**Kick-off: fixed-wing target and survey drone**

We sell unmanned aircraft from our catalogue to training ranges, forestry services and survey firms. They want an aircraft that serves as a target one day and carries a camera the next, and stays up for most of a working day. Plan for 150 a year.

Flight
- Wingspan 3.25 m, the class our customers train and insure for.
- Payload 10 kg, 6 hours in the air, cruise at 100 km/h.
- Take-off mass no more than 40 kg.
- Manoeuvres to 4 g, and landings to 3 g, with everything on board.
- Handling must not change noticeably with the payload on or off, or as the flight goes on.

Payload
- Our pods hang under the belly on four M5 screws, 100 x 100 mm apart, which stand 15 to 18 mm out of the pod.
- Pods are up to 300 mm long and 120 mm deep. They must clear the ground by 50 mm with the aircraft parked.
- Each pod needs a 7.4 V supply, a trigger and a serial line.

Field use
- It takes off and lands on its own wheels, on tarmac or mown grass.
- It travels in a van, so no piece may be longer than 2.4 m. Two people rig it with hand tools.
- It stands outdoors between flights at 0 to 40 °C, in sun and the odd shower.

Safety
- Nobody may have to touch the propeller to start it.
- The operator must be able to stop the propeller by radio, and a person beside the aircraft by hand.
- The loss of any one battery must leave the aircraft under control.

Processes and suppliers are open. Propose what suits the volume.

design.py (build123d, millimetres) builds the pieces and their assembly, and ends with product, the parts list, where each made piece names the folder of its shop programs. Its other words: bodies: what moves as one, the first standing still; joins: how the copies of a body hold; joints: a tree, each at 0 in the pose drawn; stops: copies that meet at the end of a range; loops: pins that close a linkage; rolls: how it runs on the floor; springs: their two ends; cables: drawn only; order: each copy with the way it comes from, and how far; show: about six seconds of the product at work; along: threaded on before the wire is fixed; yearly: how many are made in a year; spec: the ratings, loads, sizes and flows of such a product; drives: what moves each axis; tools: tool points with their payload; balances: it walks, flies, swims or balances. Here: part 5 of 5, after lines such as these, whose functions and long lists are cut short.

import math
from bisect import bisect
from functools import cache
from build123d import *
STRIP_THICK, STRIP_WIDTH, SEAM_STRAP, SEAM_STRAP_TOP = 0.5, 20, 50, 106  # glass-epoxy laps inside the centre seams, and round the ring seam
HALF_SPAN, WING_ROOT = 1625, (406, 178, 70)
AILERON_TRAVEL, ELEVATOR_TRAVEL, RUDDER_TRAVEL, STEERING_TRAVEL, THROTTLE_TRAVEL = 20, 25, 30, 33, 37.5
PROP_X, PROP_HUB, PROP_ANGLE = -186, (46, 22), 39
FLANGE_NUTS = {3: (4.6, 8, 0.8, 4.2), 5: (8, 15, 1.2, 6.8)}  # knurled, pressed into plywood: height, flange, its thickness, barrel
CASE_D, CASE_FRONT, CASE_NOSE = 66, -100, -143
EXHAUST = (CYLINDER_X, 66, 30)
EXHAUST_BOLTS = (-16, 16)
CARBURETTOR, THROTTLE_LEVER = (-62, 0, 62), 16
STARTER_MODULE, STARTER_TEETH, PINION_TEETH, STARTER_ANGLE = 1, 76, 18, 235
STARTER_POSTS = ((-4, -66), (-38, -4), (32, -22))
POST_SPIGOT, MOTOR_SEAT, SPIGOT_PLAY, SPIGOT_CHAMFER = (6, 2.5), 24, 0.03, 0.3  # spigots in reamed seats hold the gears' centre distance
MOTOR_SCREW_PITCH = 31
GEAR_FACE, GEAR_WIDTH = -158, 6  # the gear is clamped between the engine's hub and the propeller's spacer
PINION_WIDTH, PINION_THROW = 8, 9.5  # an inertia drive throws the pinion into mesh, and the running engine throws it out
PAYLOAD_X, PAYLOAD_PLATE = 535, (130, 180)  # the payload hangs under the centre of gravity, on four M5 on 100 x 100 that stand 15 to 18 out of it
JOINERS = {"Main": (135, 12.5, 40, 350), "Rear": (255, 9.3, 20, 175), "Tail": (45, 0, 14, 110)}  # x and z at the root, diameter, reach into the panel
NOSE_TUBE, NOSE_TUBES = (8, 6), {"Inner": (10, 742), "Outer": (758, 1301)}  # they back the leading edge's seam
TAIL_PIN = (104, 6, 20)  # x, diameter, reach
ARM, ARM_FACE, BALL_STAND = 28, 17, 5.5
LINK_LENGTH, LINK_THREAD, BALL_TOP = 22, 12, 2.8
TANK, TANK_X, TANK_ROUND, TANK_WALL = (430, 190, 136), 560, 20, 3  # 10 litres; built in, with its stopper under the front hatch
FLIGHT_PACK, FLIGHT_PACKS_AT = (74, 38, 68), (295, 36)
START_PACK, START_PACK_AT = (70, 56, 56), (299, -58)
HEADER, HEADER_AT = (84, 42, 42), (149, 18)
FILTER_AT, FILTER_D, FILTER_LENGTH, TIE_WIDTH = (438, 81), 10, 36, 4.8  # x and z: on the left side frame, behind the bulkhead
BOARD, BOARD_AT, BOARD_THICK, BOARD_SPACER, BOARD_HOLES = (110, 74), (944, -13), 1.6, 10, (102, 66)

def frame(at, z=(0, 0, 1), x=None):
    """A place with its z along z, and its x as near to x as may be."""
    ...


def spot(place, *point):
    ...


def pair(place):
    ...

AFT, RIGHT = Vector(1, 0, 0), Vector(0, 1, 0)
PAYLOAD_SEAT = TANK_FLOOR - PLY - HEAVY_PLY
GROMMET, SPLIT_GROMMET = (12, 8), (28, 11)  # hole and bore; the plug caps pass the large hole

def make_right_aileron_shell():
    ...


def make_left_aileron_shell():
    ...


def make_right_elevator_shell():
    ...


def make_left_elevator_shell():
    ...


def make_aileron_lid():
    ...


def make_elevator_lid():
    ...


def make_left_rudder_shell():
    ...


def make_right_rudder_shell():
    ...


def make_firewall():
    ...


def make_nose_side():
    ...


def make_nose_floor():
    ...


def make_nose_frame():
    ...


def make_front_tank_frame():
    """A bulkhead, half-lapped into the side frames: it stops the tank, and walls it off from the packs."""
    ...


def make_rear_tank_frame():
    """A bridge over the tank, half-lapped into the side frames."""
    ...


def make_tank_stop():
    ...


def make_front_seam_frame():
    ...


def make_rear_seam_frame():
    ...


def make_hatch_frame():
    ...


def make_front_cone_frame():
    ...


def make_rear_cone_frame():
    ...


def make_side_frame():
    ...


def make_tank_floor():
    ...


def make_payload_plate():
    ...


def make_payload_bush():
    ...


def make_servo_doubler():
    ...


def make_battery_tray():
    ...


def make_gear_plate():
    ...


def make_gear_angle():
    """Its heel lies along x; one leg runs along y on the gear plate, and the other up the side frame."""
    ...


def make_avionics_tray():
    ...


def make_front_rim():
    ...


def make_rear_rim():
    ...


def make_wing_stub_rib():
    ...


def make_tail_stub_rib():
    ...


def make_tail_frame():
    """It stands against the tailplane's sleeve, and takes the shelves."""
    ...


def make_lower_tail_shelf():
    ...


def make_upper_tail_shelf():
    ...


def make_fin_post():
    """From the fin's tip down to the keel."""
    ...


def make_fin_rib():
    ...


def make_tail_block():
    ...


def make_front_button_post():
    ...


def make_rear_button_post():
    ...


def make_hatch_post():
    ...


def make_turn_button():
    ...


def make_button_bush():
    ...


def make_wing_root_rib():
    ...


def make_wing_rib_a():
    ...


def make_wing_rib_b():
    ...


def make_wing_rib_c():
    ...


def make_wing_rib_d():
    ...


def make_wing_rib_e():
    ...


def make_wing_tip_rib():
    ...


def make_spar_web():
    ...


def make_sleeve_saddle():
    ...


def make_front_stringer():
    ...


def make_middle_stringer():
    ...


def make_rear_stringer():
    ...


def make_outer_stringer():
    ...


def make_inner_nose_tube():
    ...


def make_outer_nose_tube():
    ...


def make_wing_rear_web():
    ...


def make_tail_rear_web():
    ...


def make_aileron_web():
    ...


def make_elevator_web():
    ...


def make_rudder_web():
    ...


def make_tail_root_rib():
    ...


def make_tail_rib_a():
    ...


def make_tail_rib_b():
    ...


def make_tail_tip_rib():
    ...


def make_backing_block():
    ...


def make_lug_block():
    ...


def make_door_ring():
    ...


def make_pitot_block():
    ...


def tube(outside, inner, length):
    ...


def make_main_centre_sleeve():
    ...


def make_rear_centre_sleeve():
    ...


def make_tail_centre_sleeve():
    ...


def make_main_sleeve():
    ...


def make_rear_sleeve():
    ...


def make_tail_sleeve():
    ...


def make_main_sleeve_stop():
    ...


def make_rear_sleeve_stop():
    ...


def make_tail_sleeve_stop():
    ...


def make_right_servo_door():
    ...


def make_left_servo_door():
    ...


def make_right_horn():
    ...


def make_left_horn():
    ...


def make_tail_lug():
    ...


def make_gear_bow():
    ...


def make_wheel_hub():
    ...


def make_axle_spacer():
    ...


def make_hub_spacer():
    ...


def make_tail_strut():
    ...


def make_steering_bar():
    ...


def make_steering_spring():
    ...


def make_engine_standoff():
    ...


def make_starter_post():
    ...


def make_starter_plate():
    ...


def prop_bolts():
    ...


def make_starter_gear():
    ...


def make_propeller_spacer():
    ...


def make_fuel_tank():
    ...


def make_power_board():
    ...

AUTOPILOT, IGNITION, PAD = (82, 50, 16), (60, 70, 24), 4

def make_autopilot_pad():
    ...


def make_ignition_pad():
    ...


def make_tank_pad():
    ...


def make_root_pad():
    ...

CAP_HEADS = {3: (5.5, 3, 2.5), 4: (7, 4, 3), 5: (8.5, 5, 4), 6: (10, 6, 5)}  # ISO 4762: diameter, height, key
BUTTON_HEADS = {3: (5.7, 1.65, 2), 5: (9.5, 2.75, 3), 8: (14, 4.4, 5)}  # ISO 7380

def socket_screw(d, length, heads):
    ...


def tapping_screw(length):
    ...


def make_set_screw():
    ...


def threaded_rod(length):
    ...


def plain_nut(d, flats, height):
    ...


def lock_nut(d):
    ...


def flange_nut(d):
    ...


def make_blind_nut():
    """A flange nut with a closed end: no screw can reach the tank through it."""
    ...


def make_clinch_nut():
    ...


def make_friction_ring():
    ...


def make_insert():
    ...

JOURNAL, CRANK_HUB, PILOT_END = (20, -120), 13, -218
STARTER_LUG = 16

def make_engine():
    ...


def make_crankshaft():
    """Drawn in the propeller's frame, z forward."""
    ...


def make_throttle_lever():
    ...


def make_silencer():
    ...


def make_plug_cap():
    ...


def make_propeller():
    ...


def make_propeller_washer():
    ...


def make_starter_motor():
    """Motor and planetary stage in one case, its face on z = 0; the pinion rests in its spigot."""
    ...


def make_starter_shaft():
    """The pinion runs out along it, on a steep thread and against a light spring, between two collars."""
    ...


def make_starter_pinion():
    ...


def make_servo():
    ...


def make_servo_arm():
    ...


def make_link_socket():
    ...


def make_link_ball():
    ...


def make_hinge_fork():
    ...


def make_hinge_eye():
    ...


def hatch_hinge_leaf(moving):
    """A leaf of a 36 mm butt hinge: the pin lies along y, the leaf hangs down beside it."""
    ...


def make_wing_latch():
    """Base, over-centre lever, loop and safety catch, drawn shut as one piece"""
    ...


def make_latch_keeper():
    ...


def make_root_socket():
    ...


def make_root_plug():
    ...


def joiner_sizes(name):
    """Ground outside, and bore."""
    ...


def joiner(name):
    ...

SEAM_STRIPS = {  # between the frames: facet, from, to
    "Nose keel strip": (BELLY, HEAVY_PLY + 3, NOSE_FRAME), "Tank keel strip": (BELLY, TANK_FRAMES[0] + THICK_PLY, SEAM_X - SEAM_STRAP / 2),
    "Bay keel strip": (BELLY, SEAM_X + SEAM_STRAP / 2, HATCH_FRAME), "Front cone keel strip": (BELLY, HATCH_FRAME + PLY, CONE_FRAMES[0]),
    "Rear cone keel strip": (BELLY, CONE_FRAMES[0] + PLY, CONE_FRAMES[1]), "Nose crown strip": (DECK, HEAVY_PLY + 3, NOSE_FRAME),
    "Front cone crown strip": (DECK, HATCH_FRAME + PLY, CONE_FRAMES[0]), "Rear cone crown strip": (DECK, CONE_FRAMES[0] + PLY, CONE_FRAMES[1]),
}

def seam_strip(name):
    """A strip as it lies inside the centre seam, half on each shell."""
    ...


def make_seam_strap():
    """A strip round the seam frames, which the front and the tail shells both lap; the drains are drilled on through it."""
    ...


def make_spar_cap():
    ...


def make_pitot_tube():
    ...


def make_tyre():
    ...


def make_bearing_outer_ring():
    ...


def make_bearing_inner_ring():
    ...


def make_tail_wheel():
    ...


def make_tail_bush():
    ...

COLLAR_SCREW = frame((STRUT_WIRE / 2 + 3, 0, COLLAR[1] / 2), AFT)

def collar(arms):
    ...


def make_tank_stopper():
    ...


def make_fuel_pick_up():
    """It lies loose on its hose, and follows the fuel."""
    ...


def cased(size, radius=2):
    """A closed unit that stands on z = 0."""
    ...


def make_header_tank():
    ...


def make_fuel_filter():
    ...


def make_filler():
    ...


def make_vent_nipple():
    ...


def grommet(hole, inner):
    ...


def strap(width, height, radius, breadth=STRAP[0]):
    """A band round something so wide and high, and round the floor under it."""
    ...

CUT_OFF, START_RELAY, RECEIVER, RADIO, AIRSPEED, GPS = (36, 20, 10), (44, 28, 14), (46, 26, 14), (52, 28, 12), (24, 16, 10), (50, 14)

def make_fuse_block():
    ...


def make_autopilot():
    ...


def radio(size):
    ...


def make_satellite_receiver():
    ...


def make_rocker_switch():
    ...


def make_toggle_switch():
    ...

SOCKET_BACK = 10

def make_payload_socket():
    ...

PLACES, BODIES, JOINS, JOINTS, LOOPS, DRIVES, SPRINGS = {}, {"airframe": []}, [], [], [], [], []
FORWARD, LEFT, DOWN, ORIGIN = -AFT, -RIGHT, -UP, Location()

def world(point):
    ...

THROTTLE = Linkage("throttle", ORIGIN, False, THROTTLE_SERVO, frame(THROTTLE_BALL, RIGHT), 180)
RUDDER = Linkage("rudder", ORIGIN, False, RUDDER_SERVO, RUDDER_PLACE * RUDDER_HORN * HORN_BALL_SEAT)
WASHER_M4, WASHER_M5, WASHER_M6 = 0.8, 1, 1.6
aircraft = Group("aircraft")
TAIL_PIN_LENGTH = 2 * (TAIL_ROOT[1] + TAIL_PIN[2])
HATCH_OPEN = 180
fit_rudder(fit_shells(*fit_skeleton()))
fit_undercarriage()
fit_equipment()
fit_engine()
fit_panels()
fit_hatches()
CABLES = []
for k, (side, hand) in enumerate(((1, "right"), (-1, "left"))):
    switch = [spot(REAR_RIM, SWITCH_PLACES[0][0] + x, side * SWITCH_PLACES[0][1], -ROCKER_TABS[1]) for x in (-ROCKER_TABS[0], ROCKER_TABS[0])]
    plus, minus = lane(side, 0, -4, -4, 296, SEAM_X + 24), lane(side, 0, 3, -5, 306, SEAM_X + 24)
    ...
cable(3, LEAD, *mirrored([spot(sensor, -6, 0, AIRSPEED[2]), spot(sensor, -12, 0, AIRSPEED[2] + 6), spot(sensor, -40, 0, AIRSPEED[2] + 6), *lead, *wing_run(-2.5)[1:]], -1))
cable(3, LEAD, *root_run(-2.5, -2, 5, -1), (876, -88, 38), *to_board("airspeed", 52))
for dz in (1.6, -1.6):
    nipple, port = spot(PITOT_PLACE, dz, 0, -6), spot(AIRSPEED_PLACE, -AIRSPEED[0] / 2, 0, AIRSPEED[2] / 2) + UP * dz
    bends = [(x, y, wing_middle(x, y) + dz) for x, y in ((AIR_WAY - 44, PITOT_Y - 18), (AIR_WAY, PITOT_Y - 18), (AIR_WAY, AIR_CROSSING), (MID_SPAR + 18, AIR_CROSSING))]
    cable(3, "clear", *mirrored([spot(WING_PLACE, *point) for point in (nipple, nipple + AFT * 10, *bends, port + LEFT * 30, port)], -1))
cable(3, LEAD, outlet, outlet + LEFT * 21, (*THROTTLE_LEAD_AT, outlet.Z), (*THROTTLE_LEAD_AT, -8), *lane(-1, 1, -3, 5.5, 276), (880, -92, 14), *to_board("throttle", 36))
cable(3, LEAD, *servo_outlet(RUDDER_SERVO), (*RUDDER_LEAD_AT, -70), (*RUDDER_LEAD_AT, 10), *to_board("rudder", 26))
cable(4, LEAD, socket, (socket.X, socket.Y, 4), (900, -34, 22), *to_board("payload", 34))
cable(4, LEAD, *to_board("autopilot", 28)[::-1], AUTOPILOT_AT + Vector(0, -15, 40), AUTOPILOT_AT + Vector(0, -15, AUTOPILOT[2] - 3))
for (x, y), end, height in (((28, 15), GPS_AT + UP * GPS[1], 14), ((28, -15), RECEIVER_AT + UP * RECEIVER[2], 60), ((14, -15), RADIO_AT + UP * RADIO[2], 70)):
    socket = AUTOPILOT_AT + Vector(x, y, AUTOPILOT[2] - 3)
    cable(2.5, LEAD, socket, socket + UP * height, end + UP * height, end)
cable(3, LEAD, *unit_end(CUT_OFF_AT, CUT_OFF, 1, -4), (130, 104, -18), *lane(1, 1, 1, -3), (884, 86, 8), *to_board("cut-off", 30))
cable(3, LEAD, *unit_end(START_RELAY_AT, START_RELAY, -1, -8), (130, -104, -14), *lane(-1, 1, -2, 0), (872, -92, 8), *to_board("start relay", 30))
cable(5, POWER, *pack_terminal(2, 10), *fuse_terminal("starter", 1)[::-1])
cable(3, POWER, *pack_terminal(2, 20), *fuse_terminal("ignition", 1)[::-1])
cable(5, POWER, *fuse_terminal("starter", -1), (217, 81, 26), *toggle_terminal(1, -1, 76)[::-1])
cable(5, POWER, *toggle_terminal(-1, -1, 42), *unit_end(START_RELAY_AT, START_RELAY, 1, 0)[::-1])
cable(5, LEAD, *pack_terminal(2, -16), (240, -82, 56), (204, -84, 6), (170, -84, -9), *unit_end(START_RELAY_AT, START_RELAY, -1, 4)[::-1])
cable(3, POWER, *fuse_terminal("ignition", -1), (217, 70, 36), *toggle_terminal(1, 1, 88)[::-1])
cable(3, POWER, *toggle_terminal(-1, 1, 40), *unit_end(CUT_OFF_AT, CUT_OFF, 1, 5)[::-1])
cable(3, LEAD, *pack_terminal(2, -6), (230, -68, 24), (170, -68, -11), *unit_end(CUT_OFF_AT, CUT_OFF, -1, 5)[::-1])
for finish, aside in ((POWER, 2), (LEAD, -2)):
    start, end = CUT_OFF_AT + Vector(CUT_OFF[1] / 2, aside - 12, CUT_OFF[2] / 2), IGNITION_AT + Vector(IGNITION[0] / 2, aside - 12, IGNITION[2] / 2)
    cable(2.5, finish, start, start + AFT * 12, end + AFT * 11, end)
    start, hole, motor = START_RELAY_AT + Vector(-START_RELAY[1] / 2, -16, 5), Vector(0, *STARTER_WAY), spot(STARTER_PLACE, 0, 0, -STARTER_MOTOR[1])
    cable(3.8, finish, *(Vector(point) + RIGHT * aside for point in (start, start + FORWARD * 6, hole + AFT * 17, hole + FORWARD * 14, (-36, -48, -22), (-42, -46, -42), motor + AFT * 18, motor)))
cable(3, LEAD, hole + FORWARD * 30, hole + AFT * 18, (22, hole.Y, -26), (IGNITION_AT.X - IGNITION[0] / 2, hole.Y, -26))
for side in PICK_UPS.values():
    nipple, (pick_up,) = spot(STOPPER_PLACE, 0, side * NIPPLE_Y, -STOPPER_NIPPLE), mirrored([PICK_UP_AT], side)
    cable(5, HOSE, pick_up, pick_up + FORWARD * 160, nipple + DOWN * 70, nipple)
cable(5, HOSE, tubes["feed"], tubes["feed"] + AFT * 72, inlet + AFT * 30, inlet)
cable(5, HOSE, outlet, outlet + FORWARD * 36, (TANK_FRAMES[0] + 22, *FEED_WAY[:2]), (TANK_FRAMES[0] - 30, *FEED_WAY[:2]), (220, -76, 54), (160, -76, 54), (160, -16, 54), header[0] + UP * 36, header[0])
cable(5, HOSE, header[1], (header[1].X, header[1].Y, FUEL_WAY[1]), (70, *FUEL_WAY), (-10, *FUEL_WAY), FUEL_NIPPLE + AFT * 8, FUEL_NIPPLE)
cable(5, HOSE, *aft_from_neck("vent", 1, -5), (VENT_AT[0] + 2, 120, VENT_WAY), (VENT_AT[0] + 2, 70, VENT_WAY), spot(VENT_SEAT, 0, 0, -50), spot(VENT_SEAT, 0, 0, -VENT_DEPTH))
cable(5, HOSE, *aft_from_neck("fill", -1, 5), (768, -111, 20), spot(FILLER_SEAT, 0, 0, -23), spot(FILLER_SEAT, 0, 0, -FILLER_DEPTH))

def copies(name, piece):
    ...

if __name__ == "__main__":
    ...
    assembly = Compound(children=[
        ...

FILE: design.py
        *copies("Right aileron shell", make_right_aileron_shell()),  # Right aileron shell
        *copies("Left aileron shell", make_left_aileron_shell()),  # Left aileron shell
        *copies("Aileron lid", make_aileron_lid()),  # Aileron lid
        *copies("Right elevator shell", make_right_elevator_shell()),  # Right elevator shell
        *copies("Left elevator shell", make_left_elevator_shell()),  # Left elevator shell
        *copies("Elevator lid", make_elevator_lid()),  # Elevator lid
        *copies("Right rudder shell", make_right_rudder_shell()),  # Right rudder shell
        *copies("Left rudder shell", make_left_rudder_shell()),  # Left rudder shell
        *copies("Nose side", make_nose_side()),  # Nose side
        *copies("Nose floor", make_nose_floor()),  # Nose floor
        *copies("Nose frame", make_nose_frame()),  # Nose frame
        *copies("Front tank frame", make_front_tank_frame()),  # Front tank frame
        *copies("Rear tank frame", make_rear_tank_frame()),  # Rear tank frame
        *copies("Tank stop", make_tank_stop()),  # Tank stop
        *copies("Front seam frame", make_front_seam_frame()),  # Front seam frame
        *copies("Rear seam frame", make_rear_seam_frame()),  # Rear seam frame
        *copies("Hatch frame", make_hatch_frame()),  # Hatch frame
        *copies("Front cone frame", make_front_cone_frame()),  # Front cone frame
        *copies("Rear cone frame", make_rear_cone_frame()),  # Rear cone frame
        *copies("Tail frame", make_tail_frame()),  # Tail frame
        *copies("Lower tail shelf", make_lower_tail_shelf()),  # Lower tail shelf
        *copies("Upper tail shelf", make_upper_tail_shelf()),  # Upper tail shelf
        *copies("Side frame", make_side_frame()),  # Side frame
        *copies("Tank floor", make_tank_floor()),  # Tank floor
        *copies("Payload plate", make_payload_plate()),  # Payload plate
        *copies("Battery tray", make_battery_tray()),  # Battery tray
        *copies("Gear plate", make_gear_plate()),  # Gear plate
        *copies("Gear angle", make_gear_angle()),  # Gear angle
        *copies("Avionics tray", make_avionics_tray()),  # Avionics tray
        *copies("Servo doubler", make_servo_doubler()),  # Servo doubler
        *copies("Front rim", make_front_rim()),  # Front rim
        *copies("Rear rim", make_rear_rim()),  # Rear rim
        *copies("Wing stub rib", make_wing_stub_rib()),  # Wing stub rib
        *copies("Tail stub rib", make_tail_stub_rib()),  # Tail stub rib
        *copies("Fin post", make_fin_post()),  # Fin post
        *copies("Fin rib", make_fin_rib()),  # Fin rib
        *copies("Wing root rib", make_wing_root_rib()),  # Wing root rib
        *copies("Wing rib A", make_wing_rib_a()),  # Wing rib A
        *copies("Wing rib B", make_wing_rib_b()),  # Wing rib B
        *copies("Wing rib C", make_wing_rib_c()),  # Wing rib C
        *copies("Wing rib D", make_wing_rib_d()),  # Wing rib D
        *copies("Wing rib E", make_wing_rib_e()),  # Wing rib E
        *copies("Wing tip rib", make_wing_tip_rib()),  # Wing tip rib
        *copies("Spar web", make_spar_web()),  # Spar web
        *copies("Sleeve saddle", make_sleeve_saddle()),  # Sleeve saddle
        *copies("Front stringer", make_front_stringer()),  # Front stringer
        *copies("Middle stringer", make_middle_stringer()),  # Middle stringer
        *copies("Rear stringer", make_rear_stringer()),  # Rear stringer
        *copies("Outer stringer", make_outer_stringer()),  # Outer stringer
        *copies("Inner nose tube", make_inner_nose_tube()),  # Inner nose tube
        *copies("Outer nose tube", make_outer_nose_tube()),  # Outer nose tube
        *copies("Wing rear web", make_wing_rear_web()),  # Wing rear web
        *copies("Aileron web", make_aileron_web()),  # Aileron web
        *copies("Tail root rib", make_tail_root_rib()),  # Tail root rib
        *copies("Tail rib A", make_tail_rib_a()),  # Tail rib A
        *copies("Tail rib B", make_tail_rib_b()),  # Tail rib B
        *copies("Tail tip rib", make_tail_tip_rib()),  # Tail tip rib
        *copies("Tail rear web", make_tail_rear_web()),  # Tail rear web
        *copies("Elevator web", make_elevator_web()),  # Elevator web
        *copies("Rudder web", make_rudder_web()),  # Rudder web
        *copies("Backing block", make_backing_block()),  # Backing block
        *copies("Lug block", make_lug_block()),  # Lug block
        *copies("Door ring", make_door_ring()),  # Door ring
        *copies("Pitot block", make_pitot_block()),  # Pitot block
        *copies("Main sleeve stop", make_main_sleeve_stop()),  # Main sleeve stop
        *copies("Rear sleeve stop", make_rear_sleeve_stop()),  # Rear sleeve stop
        *copies("Tail sleeve stop", make_tail_sleeve_stop()),  # Tail sleeve stop
        *copies("Main centre sleeve", make_main_centre_sleeve()),  # Main centre sleeve
        *copies("Rear centre sleeve", make_rear_centre_sleeve()),  # Rear centre sleeve
        *copies("Tail centre sleeve", make_tail_centre_sleeve()),  # Tail centre sleeve
        *copies("Main sleeve", make_main_sleeve()),  # Main sleeve
        *copies("Rear sleeve", make_rear_sleeve()),  # Rear sleeve
        *copies("Tail sleeve", make_tail_sleeve()),  # Tail sleeve
        *copies("Front button post", make_front_button_post()),  # Front button post
        *copies("Rear button post", make_rear_button_post()),  # Rear button post
        *copies("Hatch post", make_hatch_post()),  # Hatch post
        *copies("Tail block", make_tail_block()),  # Tail block
        *copies("Right servo door", make_right_servo_door()),  # Right servo door
        *copies("Left servo door", make_left_servo_door()),  # Left servo door
        *copies("Firewall", make_firewall()),  # Firewall
        *copies("Right horn", make_right_horn()),  # Right horn
        *copies("Left horn", make_left_horn()),  # Left horn
        *copies("Tail lug", make_tail_lug()),  # Tail lug
        *copies("Gear bow", make_gear_bow()),  # Gear bow
        *copies("Wheel hub", make_wheel_hub()),  # Wheel hub
        *copies("Axle spacer", make_axle_spacer()),  # Axle spacer
        *copies("Hub spacer", make_hub_spacer()),  # Hub spacer
        *copies("Tail strut", make_tail_strut()),  # Tail strut
        *copies("Steering bar", make_steering_bar()),  # Steering bar
        *copies("Steering spring", make_steering_spring()),  # Steering spring
        *copies("Engine standoff", make_engine_standoff()),  # Engine standoff
        *copies("Payload bush", make_payload_bush()),  # Payload bush
        *copies("Button bush", make_button_bush()),  # Button bush
        *copies("Starter post", make_starter_post()),  # Starter post
        *copies("Starter plate", make_starter_plate()),  # Starter plate
        *copies("Starter gear", make_starter_gear()),  # Starter gear
        *copies("Propeller spacer", make_propeller_spacer()),  # Propeller spacer
        *copies("Fuel tank", make_fuel_tank()),  # Fuel tank
        *copies("Power board", make_power_board()),  # Power board
        *copies("Autopilot pad", make_autopilot_pad()),  # Autopilot pad
        *copies("Ignition pad", make_ignition_pad()),  # Ignition pad
        *copies("Tank pad", make_tank_pad()),  # Tank pad
        *copies("Root pad", make_root_pad()),  # Root pad
        *copies("Front button", make_turn_button()),  # Front button
        *copies("Rear button", make_turn_button()),  # Rear button
        *copies("Engine", make_engine()),  # Engine
        *copies("Crankshaft", make_crankshaft()),  # Crankshaft
        *copies("Throttle lever", make_throttle_lever()),  # Throttle lever
        *copies("Silencer", make_silencer()),  # Silencer
        *copies("Plug cap", make_plug_cap()),  # Plug cap
        *copies("Propeller", make_propeller()),  # Propeller
        *copies("Propeller washer", make_propeller_washer()),  # Propeller washer
        *copies("Starter motor", make_starter_motor()),  # Starter motor
        *copies("Starter shaft", make_starter_shaft()),  # Starter shaft
        *copies("Starter pinion", make_starter_pinion()),  # Starter pinion
        *copies("Servo", make_servo()),  # Servo
        *copies("Servo arm", make_servo_arm()),  # Servo arm
        *copies("Link socket", make_link_socket()),  # Link socket
        *copies("Link ball", make_link_ball()),  # Link ball
        *copies("Pushrod tube", tube(8, 6.1, RUDDER.tube_length)),  # Pushrod tube
        *copies("Throttle tube", tube(5, 3.1, THROTTLE.tube_length)),  # Throttle tube
        *copies("Hinge eye", make_hinge_eye()),  # Hinge eye
        *copies("Hinge fork", make_hinge_fork()),  # Hinge fork
        *copies("Hatch hinge leaf", hatch_hinge_leaf(True)),  # Hatch hinge leaf
        *copies("Hatch hinge base", hatch_hinge_leaf(False)),  # Hatch hinge base
        *copies("Wing latch", make_wing_latch()),  # Wing latch
        *copies("Latch keeper", make_latch_keeper()),  # Latch keeper
        *copies("Root socket", make_root_socket()),  # Root socket
        *copies("Root plug", make_root_plug()),  # Root plug
        *copies("Main joiner", joiner("Main")),  # Main joiner
        *copies("Rear joiner", joiner("Rear")),  # Rear joiner
        *copies("Tail joiner", joiner("Tail")),  # Tail joiner
        *copies("Tail pin", tube(TAIL_PIN[1], 0, TAIL_PIN_LENGTH)),  # Tail pin
        *copies("Spar cap", make_spar_cap()),  # Spar cap
        *copies("Seam strap", make_seam_strap()),  # Seam strap
        *copies("Nose keel strip", seam_strip("Nose keel strip")),  # Nose keel strip
        *copies("Tank keel strip", seam_strip("Tank keel strip")),  # Tank keel strip
        *copies("Bay keel strip", seam_strip("Bay keel strip")),  # Bay keel strip
        *copies("Front cone keel strip", seam_strip("Front cone keel strip")),  # Front cone keel strip
        *copies("Rear cone keel strip", seam_strip("Rear cone keel strip")),  # Rear cone keel strip
        *copies("Nose crown strip", seam_strip("Nose crown strip")),  # Nose crown strip
        *copies("Front cone crown strip", seam_strip("Front cone crown strip")),  # Front cone crown strip
        *copies("Rear cone crown strip", seam_strip("Rear cone crown strip")),  # Rear cone crown strip
        *copies("Pitot tube", make_pitot_tube()),  # Pitot tube
        *copies("Tyre", make_tyre()),  # Tyre
        *copies("Bearing outer ring", make_bearing_outer_ring()),  # Bearing outer ring
        *copies("Bearing inner ring", make_bearing_inner_ring()),  # Bearing inner ring
        *copies("Tail wheel", make_tail_wheel()),  # Tail wheel
        *copies("Tail bush", make_tail_bush()),  # Tail bush
        *copies("Collar", collar(False)),  # Collar
        *copies("Tiller", collar(True)),  # Tiller
        *copies("Tank stopper", make_tank_stopper()),  # Tank stopper
        *copies("Header tank", make_header_tank()),  # Header tank
        *copies("Fuel filter", make_fuel_filter()),  # Fuel filter
        *copies("Fuel filler", make_filler()),  # Fuel filler
        *copies("Vent nipple", make_vent_nipple()),  # Vent nipple
        *copies("Cable tie", strap(FILTER_D, FILTER_D, FILTER_D / 2 - 1, TIE_WIDTH)),  # Cable tie
        *copies("Tank strap", strap(*TANK[1:], TANK_ROUND)),  # Tank strap
        *copies("Pack strap", strap(2 * FLIGHT_PACK[1], FLIGHT_PACK[2], 2)),  # Pack strap
        *copies("Start pack strap", strap(*START_PACK[1:], 2)),  # Start pack strap
        *copies("Header tank strap", strap(*HEADER[1:], 6)),  # Header tank strap
        *copies("Flight pack", cased(FLIGHT_PACK)),  # Flight pack
        *copies("Start pack", cased(START_PACK)),  # Start pack
        *copies("Fuse block", make_fuse_block()),  # Fuse block
        *copies("Grommet", grommet(*GROMMET)),  # Grommet
        *copies("Split grommet", grommet(*SPLIT_GROMMET)),  # Split grommet
        *copies("Fuel pick-up", make_fuel_pick_up()),  # Fuel pick-up
        *copies("Ignition box", cased(IGNITION)),  # Ignition box
        *copies("Ignition cut-off", cased(CUT_OFF)),  # Ignition cut-off
        *copies("Start relay", cased(START_RELAY)),  # Start relay
        *copies("Ignition switch", make_toggle_switch()),  # Ignition switch
        *copies("Switch nut", plain_nut(12, 14, 2.5)),  # Switch nut
        *copies("Rocker switch", make_rocker_switch()),  # Rocker switch
        *copies("Payload socket", make_payload_socket()),  # Payload socket
        *copies("Socket nut", plain_nut(12, 14, 2)),  # Socket nut
        *copies("Autopilot", make_autopilot()),  # Autopilot
        *copies("Satellite receiver", make_satellite_receiver()),  # Satellite receiver
        *copies("Control receiver", radio(RECEIVER)),  # Control receiver
        *copies("Telemetry radio", radio(RADIO)),  # Telemetry radio
        *copies("Airspeed sensor", cased(AIRSPEED)),  # Airspeed sensor
        *copies("Engine bolt", socket_screw(5, 35, CAP_HEADS)),  # Engine bolt
        *copies("Silencer bolt", socket_screw(5, 20, CAP_HEADS)),  # Silencer bolt
        *copies("Propeller bolt", socket_screw(5, 55, CAP_HEADS)),  # Propeller bolt
        *copies("Starter bolt", socket_screw(4, 65, CAP_HEADS)),  # Starter bolt
        *copies("Gear bolt", socket_screw(6, 30, CAP_HEADS)),  # Gear bolt
        *copies("Angle bolt", socket_screw(5, 16, BUTTON_HEADS)),  # Angle bolt
        *copies("Axle bolt", socket_screw(8, 55, BUTTON_HEADS)),  # Axle bolt
        *copies("Button screw 12", socket_screw(3, 12, BUTTON_HEADS)),  # Button screw 12
        *copies("Button screw 16", socket_screw(3, 16, BUTTON_HEADS)),  # Button screw 16
        *copies("Button screw 6", socket_screw(3, 6, BUTTON_HEADS)),  # Button screw 6
        *copies("Button screw 8", socket_screw(3, 8, BUTTON_HEADS)),  # Button screw 8
        *copies("Button screw 10", socket_screw(3, 10, BUTTON_HEADS)),  # Button screw 10
        *copies("Tapping screw", tapping_screw(9.5)),  # Tapping screw
        *copies("Long tapping screw", tapping_screw(13)),  # Long tapping screw
        *copies("Set screw", make_set_screw()),  # Set screw
        *copies("Stud 30", threaded_rod(30)),  # Stud 30
        *copies("Stud 50", threaded_rod(50)),  # Stud 50
        *copies("Jam nut", plain_nut(3, 5.5, 2.4)),  # Jam nut
        *copies("Lock nut M3", lock_nut(3)),  # Lock nut M3
        *copies("Lock nut M5", lock_nut(5)),  # Lock nut M5
        *copies("Lock nut M8", lock_nut(8)),  # Lock nut M8
        *copies("Flange nut M3", flange_nut(3)),  # Flange nut M3
        *copies("Flange nut M5", flange_nut(5)),  # Flange nut M5
        *copies("Blind nut M5", make_blind_nut()),  # Blind nut M5
        *copies("Clinch nut M6", make_clinch_nut()),  # Clinch nut M6
        *copies("Insert", make_insert()),  # Insert
        *copies("Washer M4", tube(9, 4.3, WASHER_M4)),  # Washer M4
        *copies("Large washer M5", tube(15, 5.3, WASHER_M5)),  # Large washer M5
        *copies("Washer M6", tube(12, 6.4, WASHER_M6)),  # Washer M6
        *copies("Friction ring", make_friction_ring()),  # Friction ring
        *copies("Threaded spacer", tube(6, 3, BOARD_SPACER)),  # Threaded spacer
    ])

SKINS = (
    "Right front shell", "Left front shell", "Right tail shell", "Left tail shell", "Front hatch", "Rear hatch", "Right wing top", "Left wing top",
    "Right wing bottom", "Left wing bottom", "Right tailplane top", "Left tailplane top", "Right tailplane bottom", "Left tailplane bottom",
    "Right aileron shell", "Left aileron shell", "Aileron lid", "Right elevator shell", "Left elevator shell", "Elevator lid", "Right rudder shell",
    "Left rudder shell",
)
PLYWOOD = (
    "Nose side", "Nose floor", "Nose frame", "Front tank frame", "Rear tank frame", "Front seam frame", "Rear seam frame", "Hatch frame",
    "Front cone frame", "Rear cone frame", "Side frame", "Tank floor", "Payload plate", "Battery tray", "Gear plate", "Avionics tray", "Front rim",
    "Rear rim", "Wing stub rib", "Tail stub rib", "Fin post", "Fin rib", "Wing root rib", "Wing rib A", "Wing rib B", "Wing rib C", "Wing rib D",
    "Wing rib E", "Wing tip rib", "Spar web", "Wing rear web", "Aileron web", "Tail root rib", "Tail rib A", "Tail rib B", "Tail tip rib",
    "Tail rear web", "Elevator web", "Rudder web", "Backing block", "Door ring", "Pitot block", "Main sleeve stop", "Rear sleeve stop",
    "Tail sleeve stop", "Tank stop", "Tail frame", "Lower tail shelf", "Upper tail shelf", "Servo doubler", "Lug block",
    "Front stringer", "Middle stringer", "Rear stringer", "Outer stringer",
)
SLEEVES = (
    "Main centre sleeve", "Rear centre sleeve", "Tail centre sleeve", "Main sleeve", "Rear sleeve", "Tail sleeve",
)
PRINTS = (
    "Front button post", "Rear button post", "Hatch post", "Tail block", "Right servo door", "Left servo door",
)
GREY = "#b9c3cb paint"
ENGINE = "two-stroke petrol motor, flat-twin aero engine, 61 cm3, 5 kW at 8500 rpm, with carburettor, plugs and crank sensor"
SERVO = "hobby servo standard 65 g, digital, steel gears, 7.4 V, 3.2 N m, with 28 mm aluminium arm"
STARTER = "starter motor 12 V 250 W with 4:1 planetary stage, inertia (Bendix) drive and 18-tooth pinion"
BALL_LINK, PIN_HINGE, BUTT_HINGE, WHEEL_BEARING = "ball link M3, 7 mm ball", "pin hinge 4.8 x 54", "butt hinge 36 x 20, stainless", "flanged ball bearing F688-2RS 8 x 16 x 5"


def made(name, material, finish, folder=None):
    return {name: {"folder": folder or name.lower().replace(" ", "_"), "material": material, "finish": finish}}


def bought(name, what, material, finish, grams, *threads):
    return {name: {"bought": what, "material": material, "finish": finish, "grams": grams, **({"threads": list(threads)} if threads else {})}}


def tapped(d, place, depth):
    """A tapped hole that goes down the z of a place."""
    return {"male": False, "d": d, "pitch": {3: 0.5, 4: 0.7, 5: 0.8, 12: 1}[d], "from": list(place.position), "to": list(spot(place, 0, 0, -depth))}


def threaded_bush(start, end):
    return {"male": True, "d": 12, "pitch": 1, "from": [0, 0, start], "to": [0, 0, end]}


STANDARD = {
    "Engine bolt": "ISO4762 M5x35", "Silencer bolt": "ISO4762 M5x20", "Propeller bolt": "ISO4762 M5x55", "Starter bolt": "ISO4762 M4x65", "Gear bolt": "ISO4762 M6x30", "Angle bolt": "ISO7380 M5x16", "Axle bolt": "ISO7380 M8x55",
    "Button screw 6": "ISO7380 M3x6", "Button screw 8": "ISO7380 M3x8", "Button screw 10": "ISO7380 M3x10", "Button screw 12": "ISO7380 M3x12", "Button screw 16": "ISO7380 M3x16",
    "Tapping screw": "TAPPING 2.2x9.5", "Long tapping screw": "TAPPING 2.2x13", "Set screw": "ISO4026 M3x3", "Stud 30": "ROD M3x30", "Stud 50": "ROD M3x50",
    "Jam nut": "ISO4032 M3", "Lock nut M3": "ISO10511 M3", "Lock nut M5": "ISO7040 M5", "Lock nut M8": "ISO7040 M8", "Clinch nut M6": "CLINCH M6", "Insert": "INSERT M3x4",
    "Washer M4": "ISO7089 M4", "Washer M6": "ISO7089 M6", "Friction ring": "ORING 5x1.5",
}
PIECES = [
    *(made(name, "ABS", GREY) for name in SKINS),
    *(made(name, "plywood", "birch") for name in PLYWOOD),
    *(made(name, "phenolic laminate", "#7a4a26 plastic") for name in SLEEVES),
    *(made(name, "ASA", "#b9c3cb plastic") for name in PRINTS),
    *(made(name, "aluminium 5052-H32", "aluminium") for name in ("Right horn", "Left horn")),
    *(made(name, "aluminium 6061-T6", "aluminium") for name in ("Wheel hub", "Axle spacer", "Hub spacer", "Engine standoff", "Payload bush", "Starter post", "Propeller spacer", "Gear angle", "Steering bar")),
    *(made(name, "foam", "black foam") for name in ("Autopilot pad", "Ignition pad", "Tank pad", "Root pad")),
    *(made(f"{name} nose tube", "ABS", "white plastic") for name in NOSE_TUBES),
    made("Sleeve saddle", "spruce", "spruce"),
    made("Steering spring", "stainless steel 304", "stainless steel"),
    made("Firewall", "plywood", "#33363a paint"),
    made("Front button", "ASA", "#e6e8ea plastic", "turn_button"),
    made("Rear button", "ASA", "black plastic", "turn_button"),
    made("Button bush", "brass C260", "brass"),
    made("Tail lug", "aluminium 5052-H32", "black anodised aluminium"),
    made("Gear bow", "aluminium 7075-T6", "black paint"),
    made("Tail strut", "spring steel", "steel"),
    made("Starter plate", "aluminium 6061-T6", "#7d2433 anodised aluminium"),
    made("Starter gear", "steel C45", "blackened steel"),
    made("Fuel tank", "HDPE", "#eeeee6 plastic"),
    made("Power board", "FR4", "green"),
    *({name: {"bought": what}} for name, what in STANDARD.items()),
    bought("Engine", ENGINE, "aluminium", "aluminium", 1320, *(tapped(5, port * Pos(x, 0, 0), 13) for port in pair(Pos(*EXHAUST)) for x in EXHAUST_BOLTS), *(tapped(4, frame((CASE_FRONT + POST_SPIGOT[1] + 0.5, y, z), FORWARD), STARTER_LUG - POST_SPIGOT[1] - 2) for y, z in STARTER_POSTS)),
    bought("Crankshaft", ENGINE, "steel", "steel", 280, *(tapped(5, Pos(x, y, PROP_X - GEAR_FACE), CRANK_HUB) for x, y in prop_bolts())),
    bought("Throttle lever", ENGINE, "steel", "steel", 5, tapped(3, Pos(THROTTLE_LEVER, 0, 0), 3)),
    bought("Silencer", "silencer for a 61 cm3 twin, welded aluminium", "aluminium", "#d8d8d4 aluminium", 100),
    bought("Plug cap", "screened sparking plug cap with spring clip", "stainless steel", "stainless steel", 22),
    bought("Propeller", "carbon propeller 23 x 10, drilled for four M5", "carbon fibre", "black plastic", 190),
    bought("Propeller washer", "propeller washer 40 x 4 for four M5", "aluminium", "aluminium", 12),
    bought("Starter motor", STARTER, "steel", "blackened steel", 230, *(tapped(3, Pos(side * MOTOR_SCREW_PITCH / 2, 0, 0), 6) for side in (1, -1))),
    bought("Starter shaft", STARTER, "steel", "steel", 10),
    bought("Starter pinion", STARTER, "steel", "steel", 14),
    bought("Servo", SERVO, "aluminium", "black plastic", 62),
    bought("Servo arm", SERVO, "aluminium", "red anodised aluminium", 4, tapped(3, Pos(ARM, 0, ARM_FACE), 3)),
    bought("Link socket", BALL_LINK, "PA6", "black plastic", 0.6, tapped(3, frame((LINK_LENGTH, 0, 0), AFT), LINK_THREAD)),
    bought("Link ball", BALL_LINK, "steel", "steel", 1.3),
    bought("Pushrod tube", "carbon tube 8 x 6", "carbon fibre", "black plastic", 23),
    bought("Throttle tube", "carbon tube 5 x 3", "carbon fibre", "black plastic", 5),
    *(bought(name, PIN_HINGE, "PA6", "white plastic", 0.5) for name in ("Hinge eye", "Hinge fork")),
    *(bought(name, BUTT_HINGE, "stainless steel", "stainless steel", 3) for name in ("Hatch hinge leaf", "Hatch hinge base")),
    bought("Wing latch", "draw latch 46 x 15 with wire loop and safety catch, stainless", "stainless steel", "stainless steel", 11),
    bought("Latch keeper", "keeper for a draw latch, stainless", "stainless steel", "stainless steel", 1.5),
    bought("Root socket", "keyed round socket, 7 poles of 7 A, 12 mm", "PA6", "black plastic", 3),
    bought("Root plug", "keyed round plug, 7 poles of 7 A, 12 mm", "PA6", "black plastic", 4),
    *(bought(f"{name} joiner", "carbon tube, centreless ground to {:g} +0/-0.04, bore {:g}, ends chamfered".format(*joiner_sizes(name)), "carbon fibre", "black plastic", grams) for name, grams in zip(JOINERS, (380, 90, 25))),
    bought("Tail pin", "carbon rod 6", "carbon fibre", "black plastic", 5),
    bought("Spar cap", "pultruded carbon strip 16 x 3", "carbon fibre", "black plastic", 96),
    bought("Seam strap", f"glass-epoxy strip {SEAM_STRAP} x {STRIP_THICK}", "FR4", "#c9d2a8 plastic", 32),
    *(bought(name, f"glass-epoxy strip {STRIP_WIDTH} x {STRIP_THICK}", "FR4", "#c9d2a8 plastic", round((end - start) * 0.0185, 1)) for name, (_, start, end) in SEAM_STRIPS.items()),
    bought("Pitot tube", "pitot-static probe 6 x 124", "aluminium", "#e8e8e6 aluminium", 7),
    bought("Tyre", "solid rubber tyre 102 x 28", "rubber", "black rubber", 150),
    bought("Bearing outer ring", WHEEL_BEARING, "steel", "steel", 3),
    bought("Bearing inner ring", WHEEL_BEARING, "steel", "steel", 1.3),
    bought("Tail wheel", "tail wheel 44 x 14, rubber on a plain-bored hub", "rubber", "black rubber", 20),
    bought("Tail bush", "flanged bush 5 x 7 x 25, bronze", "phosphor bronze", "bronze", 4),
    bought("Collar", "shaft collar 5 x 10 x 6, M3", "steel", "steel", 2.7, tapped(3, COLLAR_SCREW * Pos(0, 0, -0.5), 2.5)),
    bought("Tiller", "double steering arm 50 mm for a 5 mm shaft, M3", "steel", "steel", 5.5, tapped(3, COLLAR_SCREW * Pos(0, 0, -0.5), 2.5)),
    bought("Tank stopper", "expanding FKM tank stopper 30 mm with three tubes", "rubber FKM", "black rubber", 20),
    bought("Fuel pick-up", "weighted fuel pick-up 12 x 24 for 3 mm hose", "brass", "nickel plated", 15),
    bought("Header tank", "header tank 100 ml for petrol", "HDPE", "#eeeee6 plastic", 30),
    bought("Fuel filter", "in-line petrol filter for 3 mm hose", "aluminium", "aluminium", 4),
    bought("Cable tie", "cable tie 4.8 x 200", "PA6", "black plastic", 1),
    bought("Fuel filler", "fuel filler with screw cap, 18 mm", "aluminium", "black anodised aluminium", 14),
    bought("Vent nipple", "tank vent nipple 6 mm", "aluminium", "aluminium", 1),
    *(bought(name, f"hook-and-loop strap 20 x {length}", "fabric", "black fabric", length / 50) for name, length in (("Tank strap", 750), ("Pack strap", 400), ("Start pack strap", 300), ("Header tank strap", 250))),
    bought("Flight pack", "lithium-ion battery pack 2S4P 7.4 V 14 Ah, 30 A, with protection and thermistor", "PVC", "#2456a6 plastic", 400),
    bought("Start pack", "lithium-ion battery pack 3S3P 11.1 V 7.5 Ah, 60 A, with protection and thermistor", "PVC", "#2456a6 plastic", 430),
    bought("Fuse block", "four-way block with blade fuses 30, 30, 3 and 40 A", "PA6", "black plastic", 45),
    bought("Grommet", "FKM grommet, bore 8, for a 12 mm hole in a 9 mm wall", "rubber FKM", "black rubber", 1.3),
    bought("Split grommet", "split FKM grommet, bore 11, for a 28 mm hole in a 9 mm wall", "rubber FKM", "black rubber", 9),
    bought("Ignition box", "twin electronic ignition unit 6 to 14.4 V 8 W", "aluminium", "aluminium", 165),
    bought("Ignition cut-off", "optically isolated ignition cut-off 12 V 3 A", "PVC", "black plastic", 12),
    bought("Start relay", "optically isolated electronic starter switch 12 V 60 A", "PVC", "red plastic", 32),

    bought("Ignition switch", "sealed toggle switch, two poles, 12 V 50 A, with M12 bush", "PA6", "nickel plated", 34, threaded_bush(0, 12)),
    bought("Rocker switch", "rocker switch 12 V 30 A, snap-in for 3 mm panels", "PA6", "black plastic", 14),
    bought("Payload socket", "GX aviation connector, 12 mm panel socket, 5 pins, 125 V, 3 A", "zinc", "nickel plated", 8, threaded_bush(-SOCKET_BACK, 0)),
    *(bought(name, f"panel nut M12 x 1, 14 x {height}", "brass", "nickel plated", 1.2, tapped(12, Pos(0, 0, height), height)) for name, height in (("Switch nut", 2.5), ("Socket nut", 2))),
    bought("Autopilot", "autopilot 5 V 2 W with two supply inputs, inertial sensors and barometer", "ABS", "black plastic", 45),
    bought("Satellite receiver", "satellite receiver with compass 5 V 0.5 W", "ABS", "black plastic", 32),
    bought("Control receiver", "2.4 GHz control receiver 5 V 0.5 W", "ABS", "black plastic", 17),
    bought("Telemetry radio", "900 MHz telemetry radio 5 V 2 W", "aluminium", "aluminium", 22),
    bought("Airspeed sensor", "differential pressure sensor 5 V 0.02 W", "ABS", "black plastic", 5),
    *(bought(f"Flange nut M{d}", f"press-in flange nut M{d} x {size[0]}, knurled, for plywood", "mild steel", "zinc steel", grams, tapped(d, Pos(0, 0, size[2]), size[0])) for (d, size), grams in zip(FLANGE_NUTS.items(), (0.6, 2.4))),
    bought("Blind nut M5", "press-in flange nut M5 x 8 with closed end, knurled, for plywood", "mild steel", "zinc steel", 2.9, tapped(5, Pos(0, 0, FLANGE_NUTS[5][2]), FLANGE_NUTS[5][0])),
    bought("Large washer M5", "large or penny washer ISO7093 M5, 15 x 1, zinc steel", "mild steel", "zinc steel", 1.21),
    bought("Threaded spacer", "aluminium round spacer M3 x 10, threaded, outside 6", "aluminium", "plain aluminium", 0.61, tapped(3, Pos(0, 0, BOARD_SPACER), BOARD_SPACER)),
]
SURFACES = {"left aileron": AILERON_TRAVEL, "right aileron": AILERON_TRAVEL, "left elevator": ELEVATOR_TRAVEL, "right elevator": -ELEVATOR_TRAVEL, "rudder": RUDDER_TRAVEL, "tail strut": STEERING_TRAVEL}

product = {
    "name": "Fixed-wing target and survey drone, 3.25 m span",
    "yearly": 150,
    "pieces": {name: entry for piece in PIECES for name, entry in piece.items()},
    "bodies": BODIES,
    # "glue" is epoxy, but solvent cement between pieces of ABS, rubber cement on the tyres, foam tape under pads and electronic units, and thread locker on studs, as on every metal thread without a lock nut;
    # "tie" is a hook-and-loop strap or a cable tie; of what is pressed, inserts are set hot and the stopper is swelled by its screw
    "joins": JOINS,
    "joints": JOINTS,
    "loops": LOOPS,
    # The starter's pinion meshes with the gear only while it is thrown out, and the tail wheel follows the rudder through its springs, so neither is coupled
    "springs": SPRINGS,
    "stops": [
        {"joint": "rear hatch", "at": 0, "between": ["Rear hatch-1", "Rear rim-1"]}, {"joint": "rear hatch", "at": HATCH_OPEN, "between": ["Rear hatch-1", "Right tail shell-1"]},
        *({"joint": "starter pinion", "at": end, "between": ["Starter pinion-1", "Starter shaft-1"]} for end in (0, PINION_THROW)),
    ],
    "rolls": {"along": [-1, 0, 0], "wheels": [["right wheel", "Tyre-1"], ["left wheel", "Tyre-2"], ["tail wheel", "Tail wheel-1"]]},
    "drives": DRIVES,
    "tools": [{"on": "Payload plate-1", "at": world((PAYLOAD_X, 0, PAYLOAD_SEAT)), "payload_kg": 10}],
    "balances": True,  # it flies
    "cables": CABLES,
    # Leads and hoses go in before each skin is closed, and the sleeves are bonded with the joiners in them, to line them up
    "order": aircraft.steps,
    "show": [
        {"move": {"starter pinion": PINION_THROW}, "seconds": 0.15},
        {"move": {"starter motor": -360 * STARTER_TEETH / PINION_TEETH, "propeller": 360}, "seconds": 0.9, "steady": True},
        {"move": {"starter pinion": 0}, "seconds": 0.1},
        {"move": {"propeller": 1080, **SURFACES}, "seconds": 1, "steady": True},
        {"move": {"propeller": 2160, **{name: -angle for name, angle in SURFACES.items()}}, "seconds": 1.5, "steady": True},
        {"move": {"propeller": 2880, "throttle": THROTTLE_TRAVEL, **dict.fromkeys(SURFACES, 0)}, "seconds": 0.8, "steady": True},
        {"move": {"propeller": 5040, "roll": 600}, "seconds": 2, "steady": True},
    ],
    "spec": {"grams": 20000, "size": [None, 2 * HALF_SPAN, None], "volts": 7.4, "run_hours": 6},
}
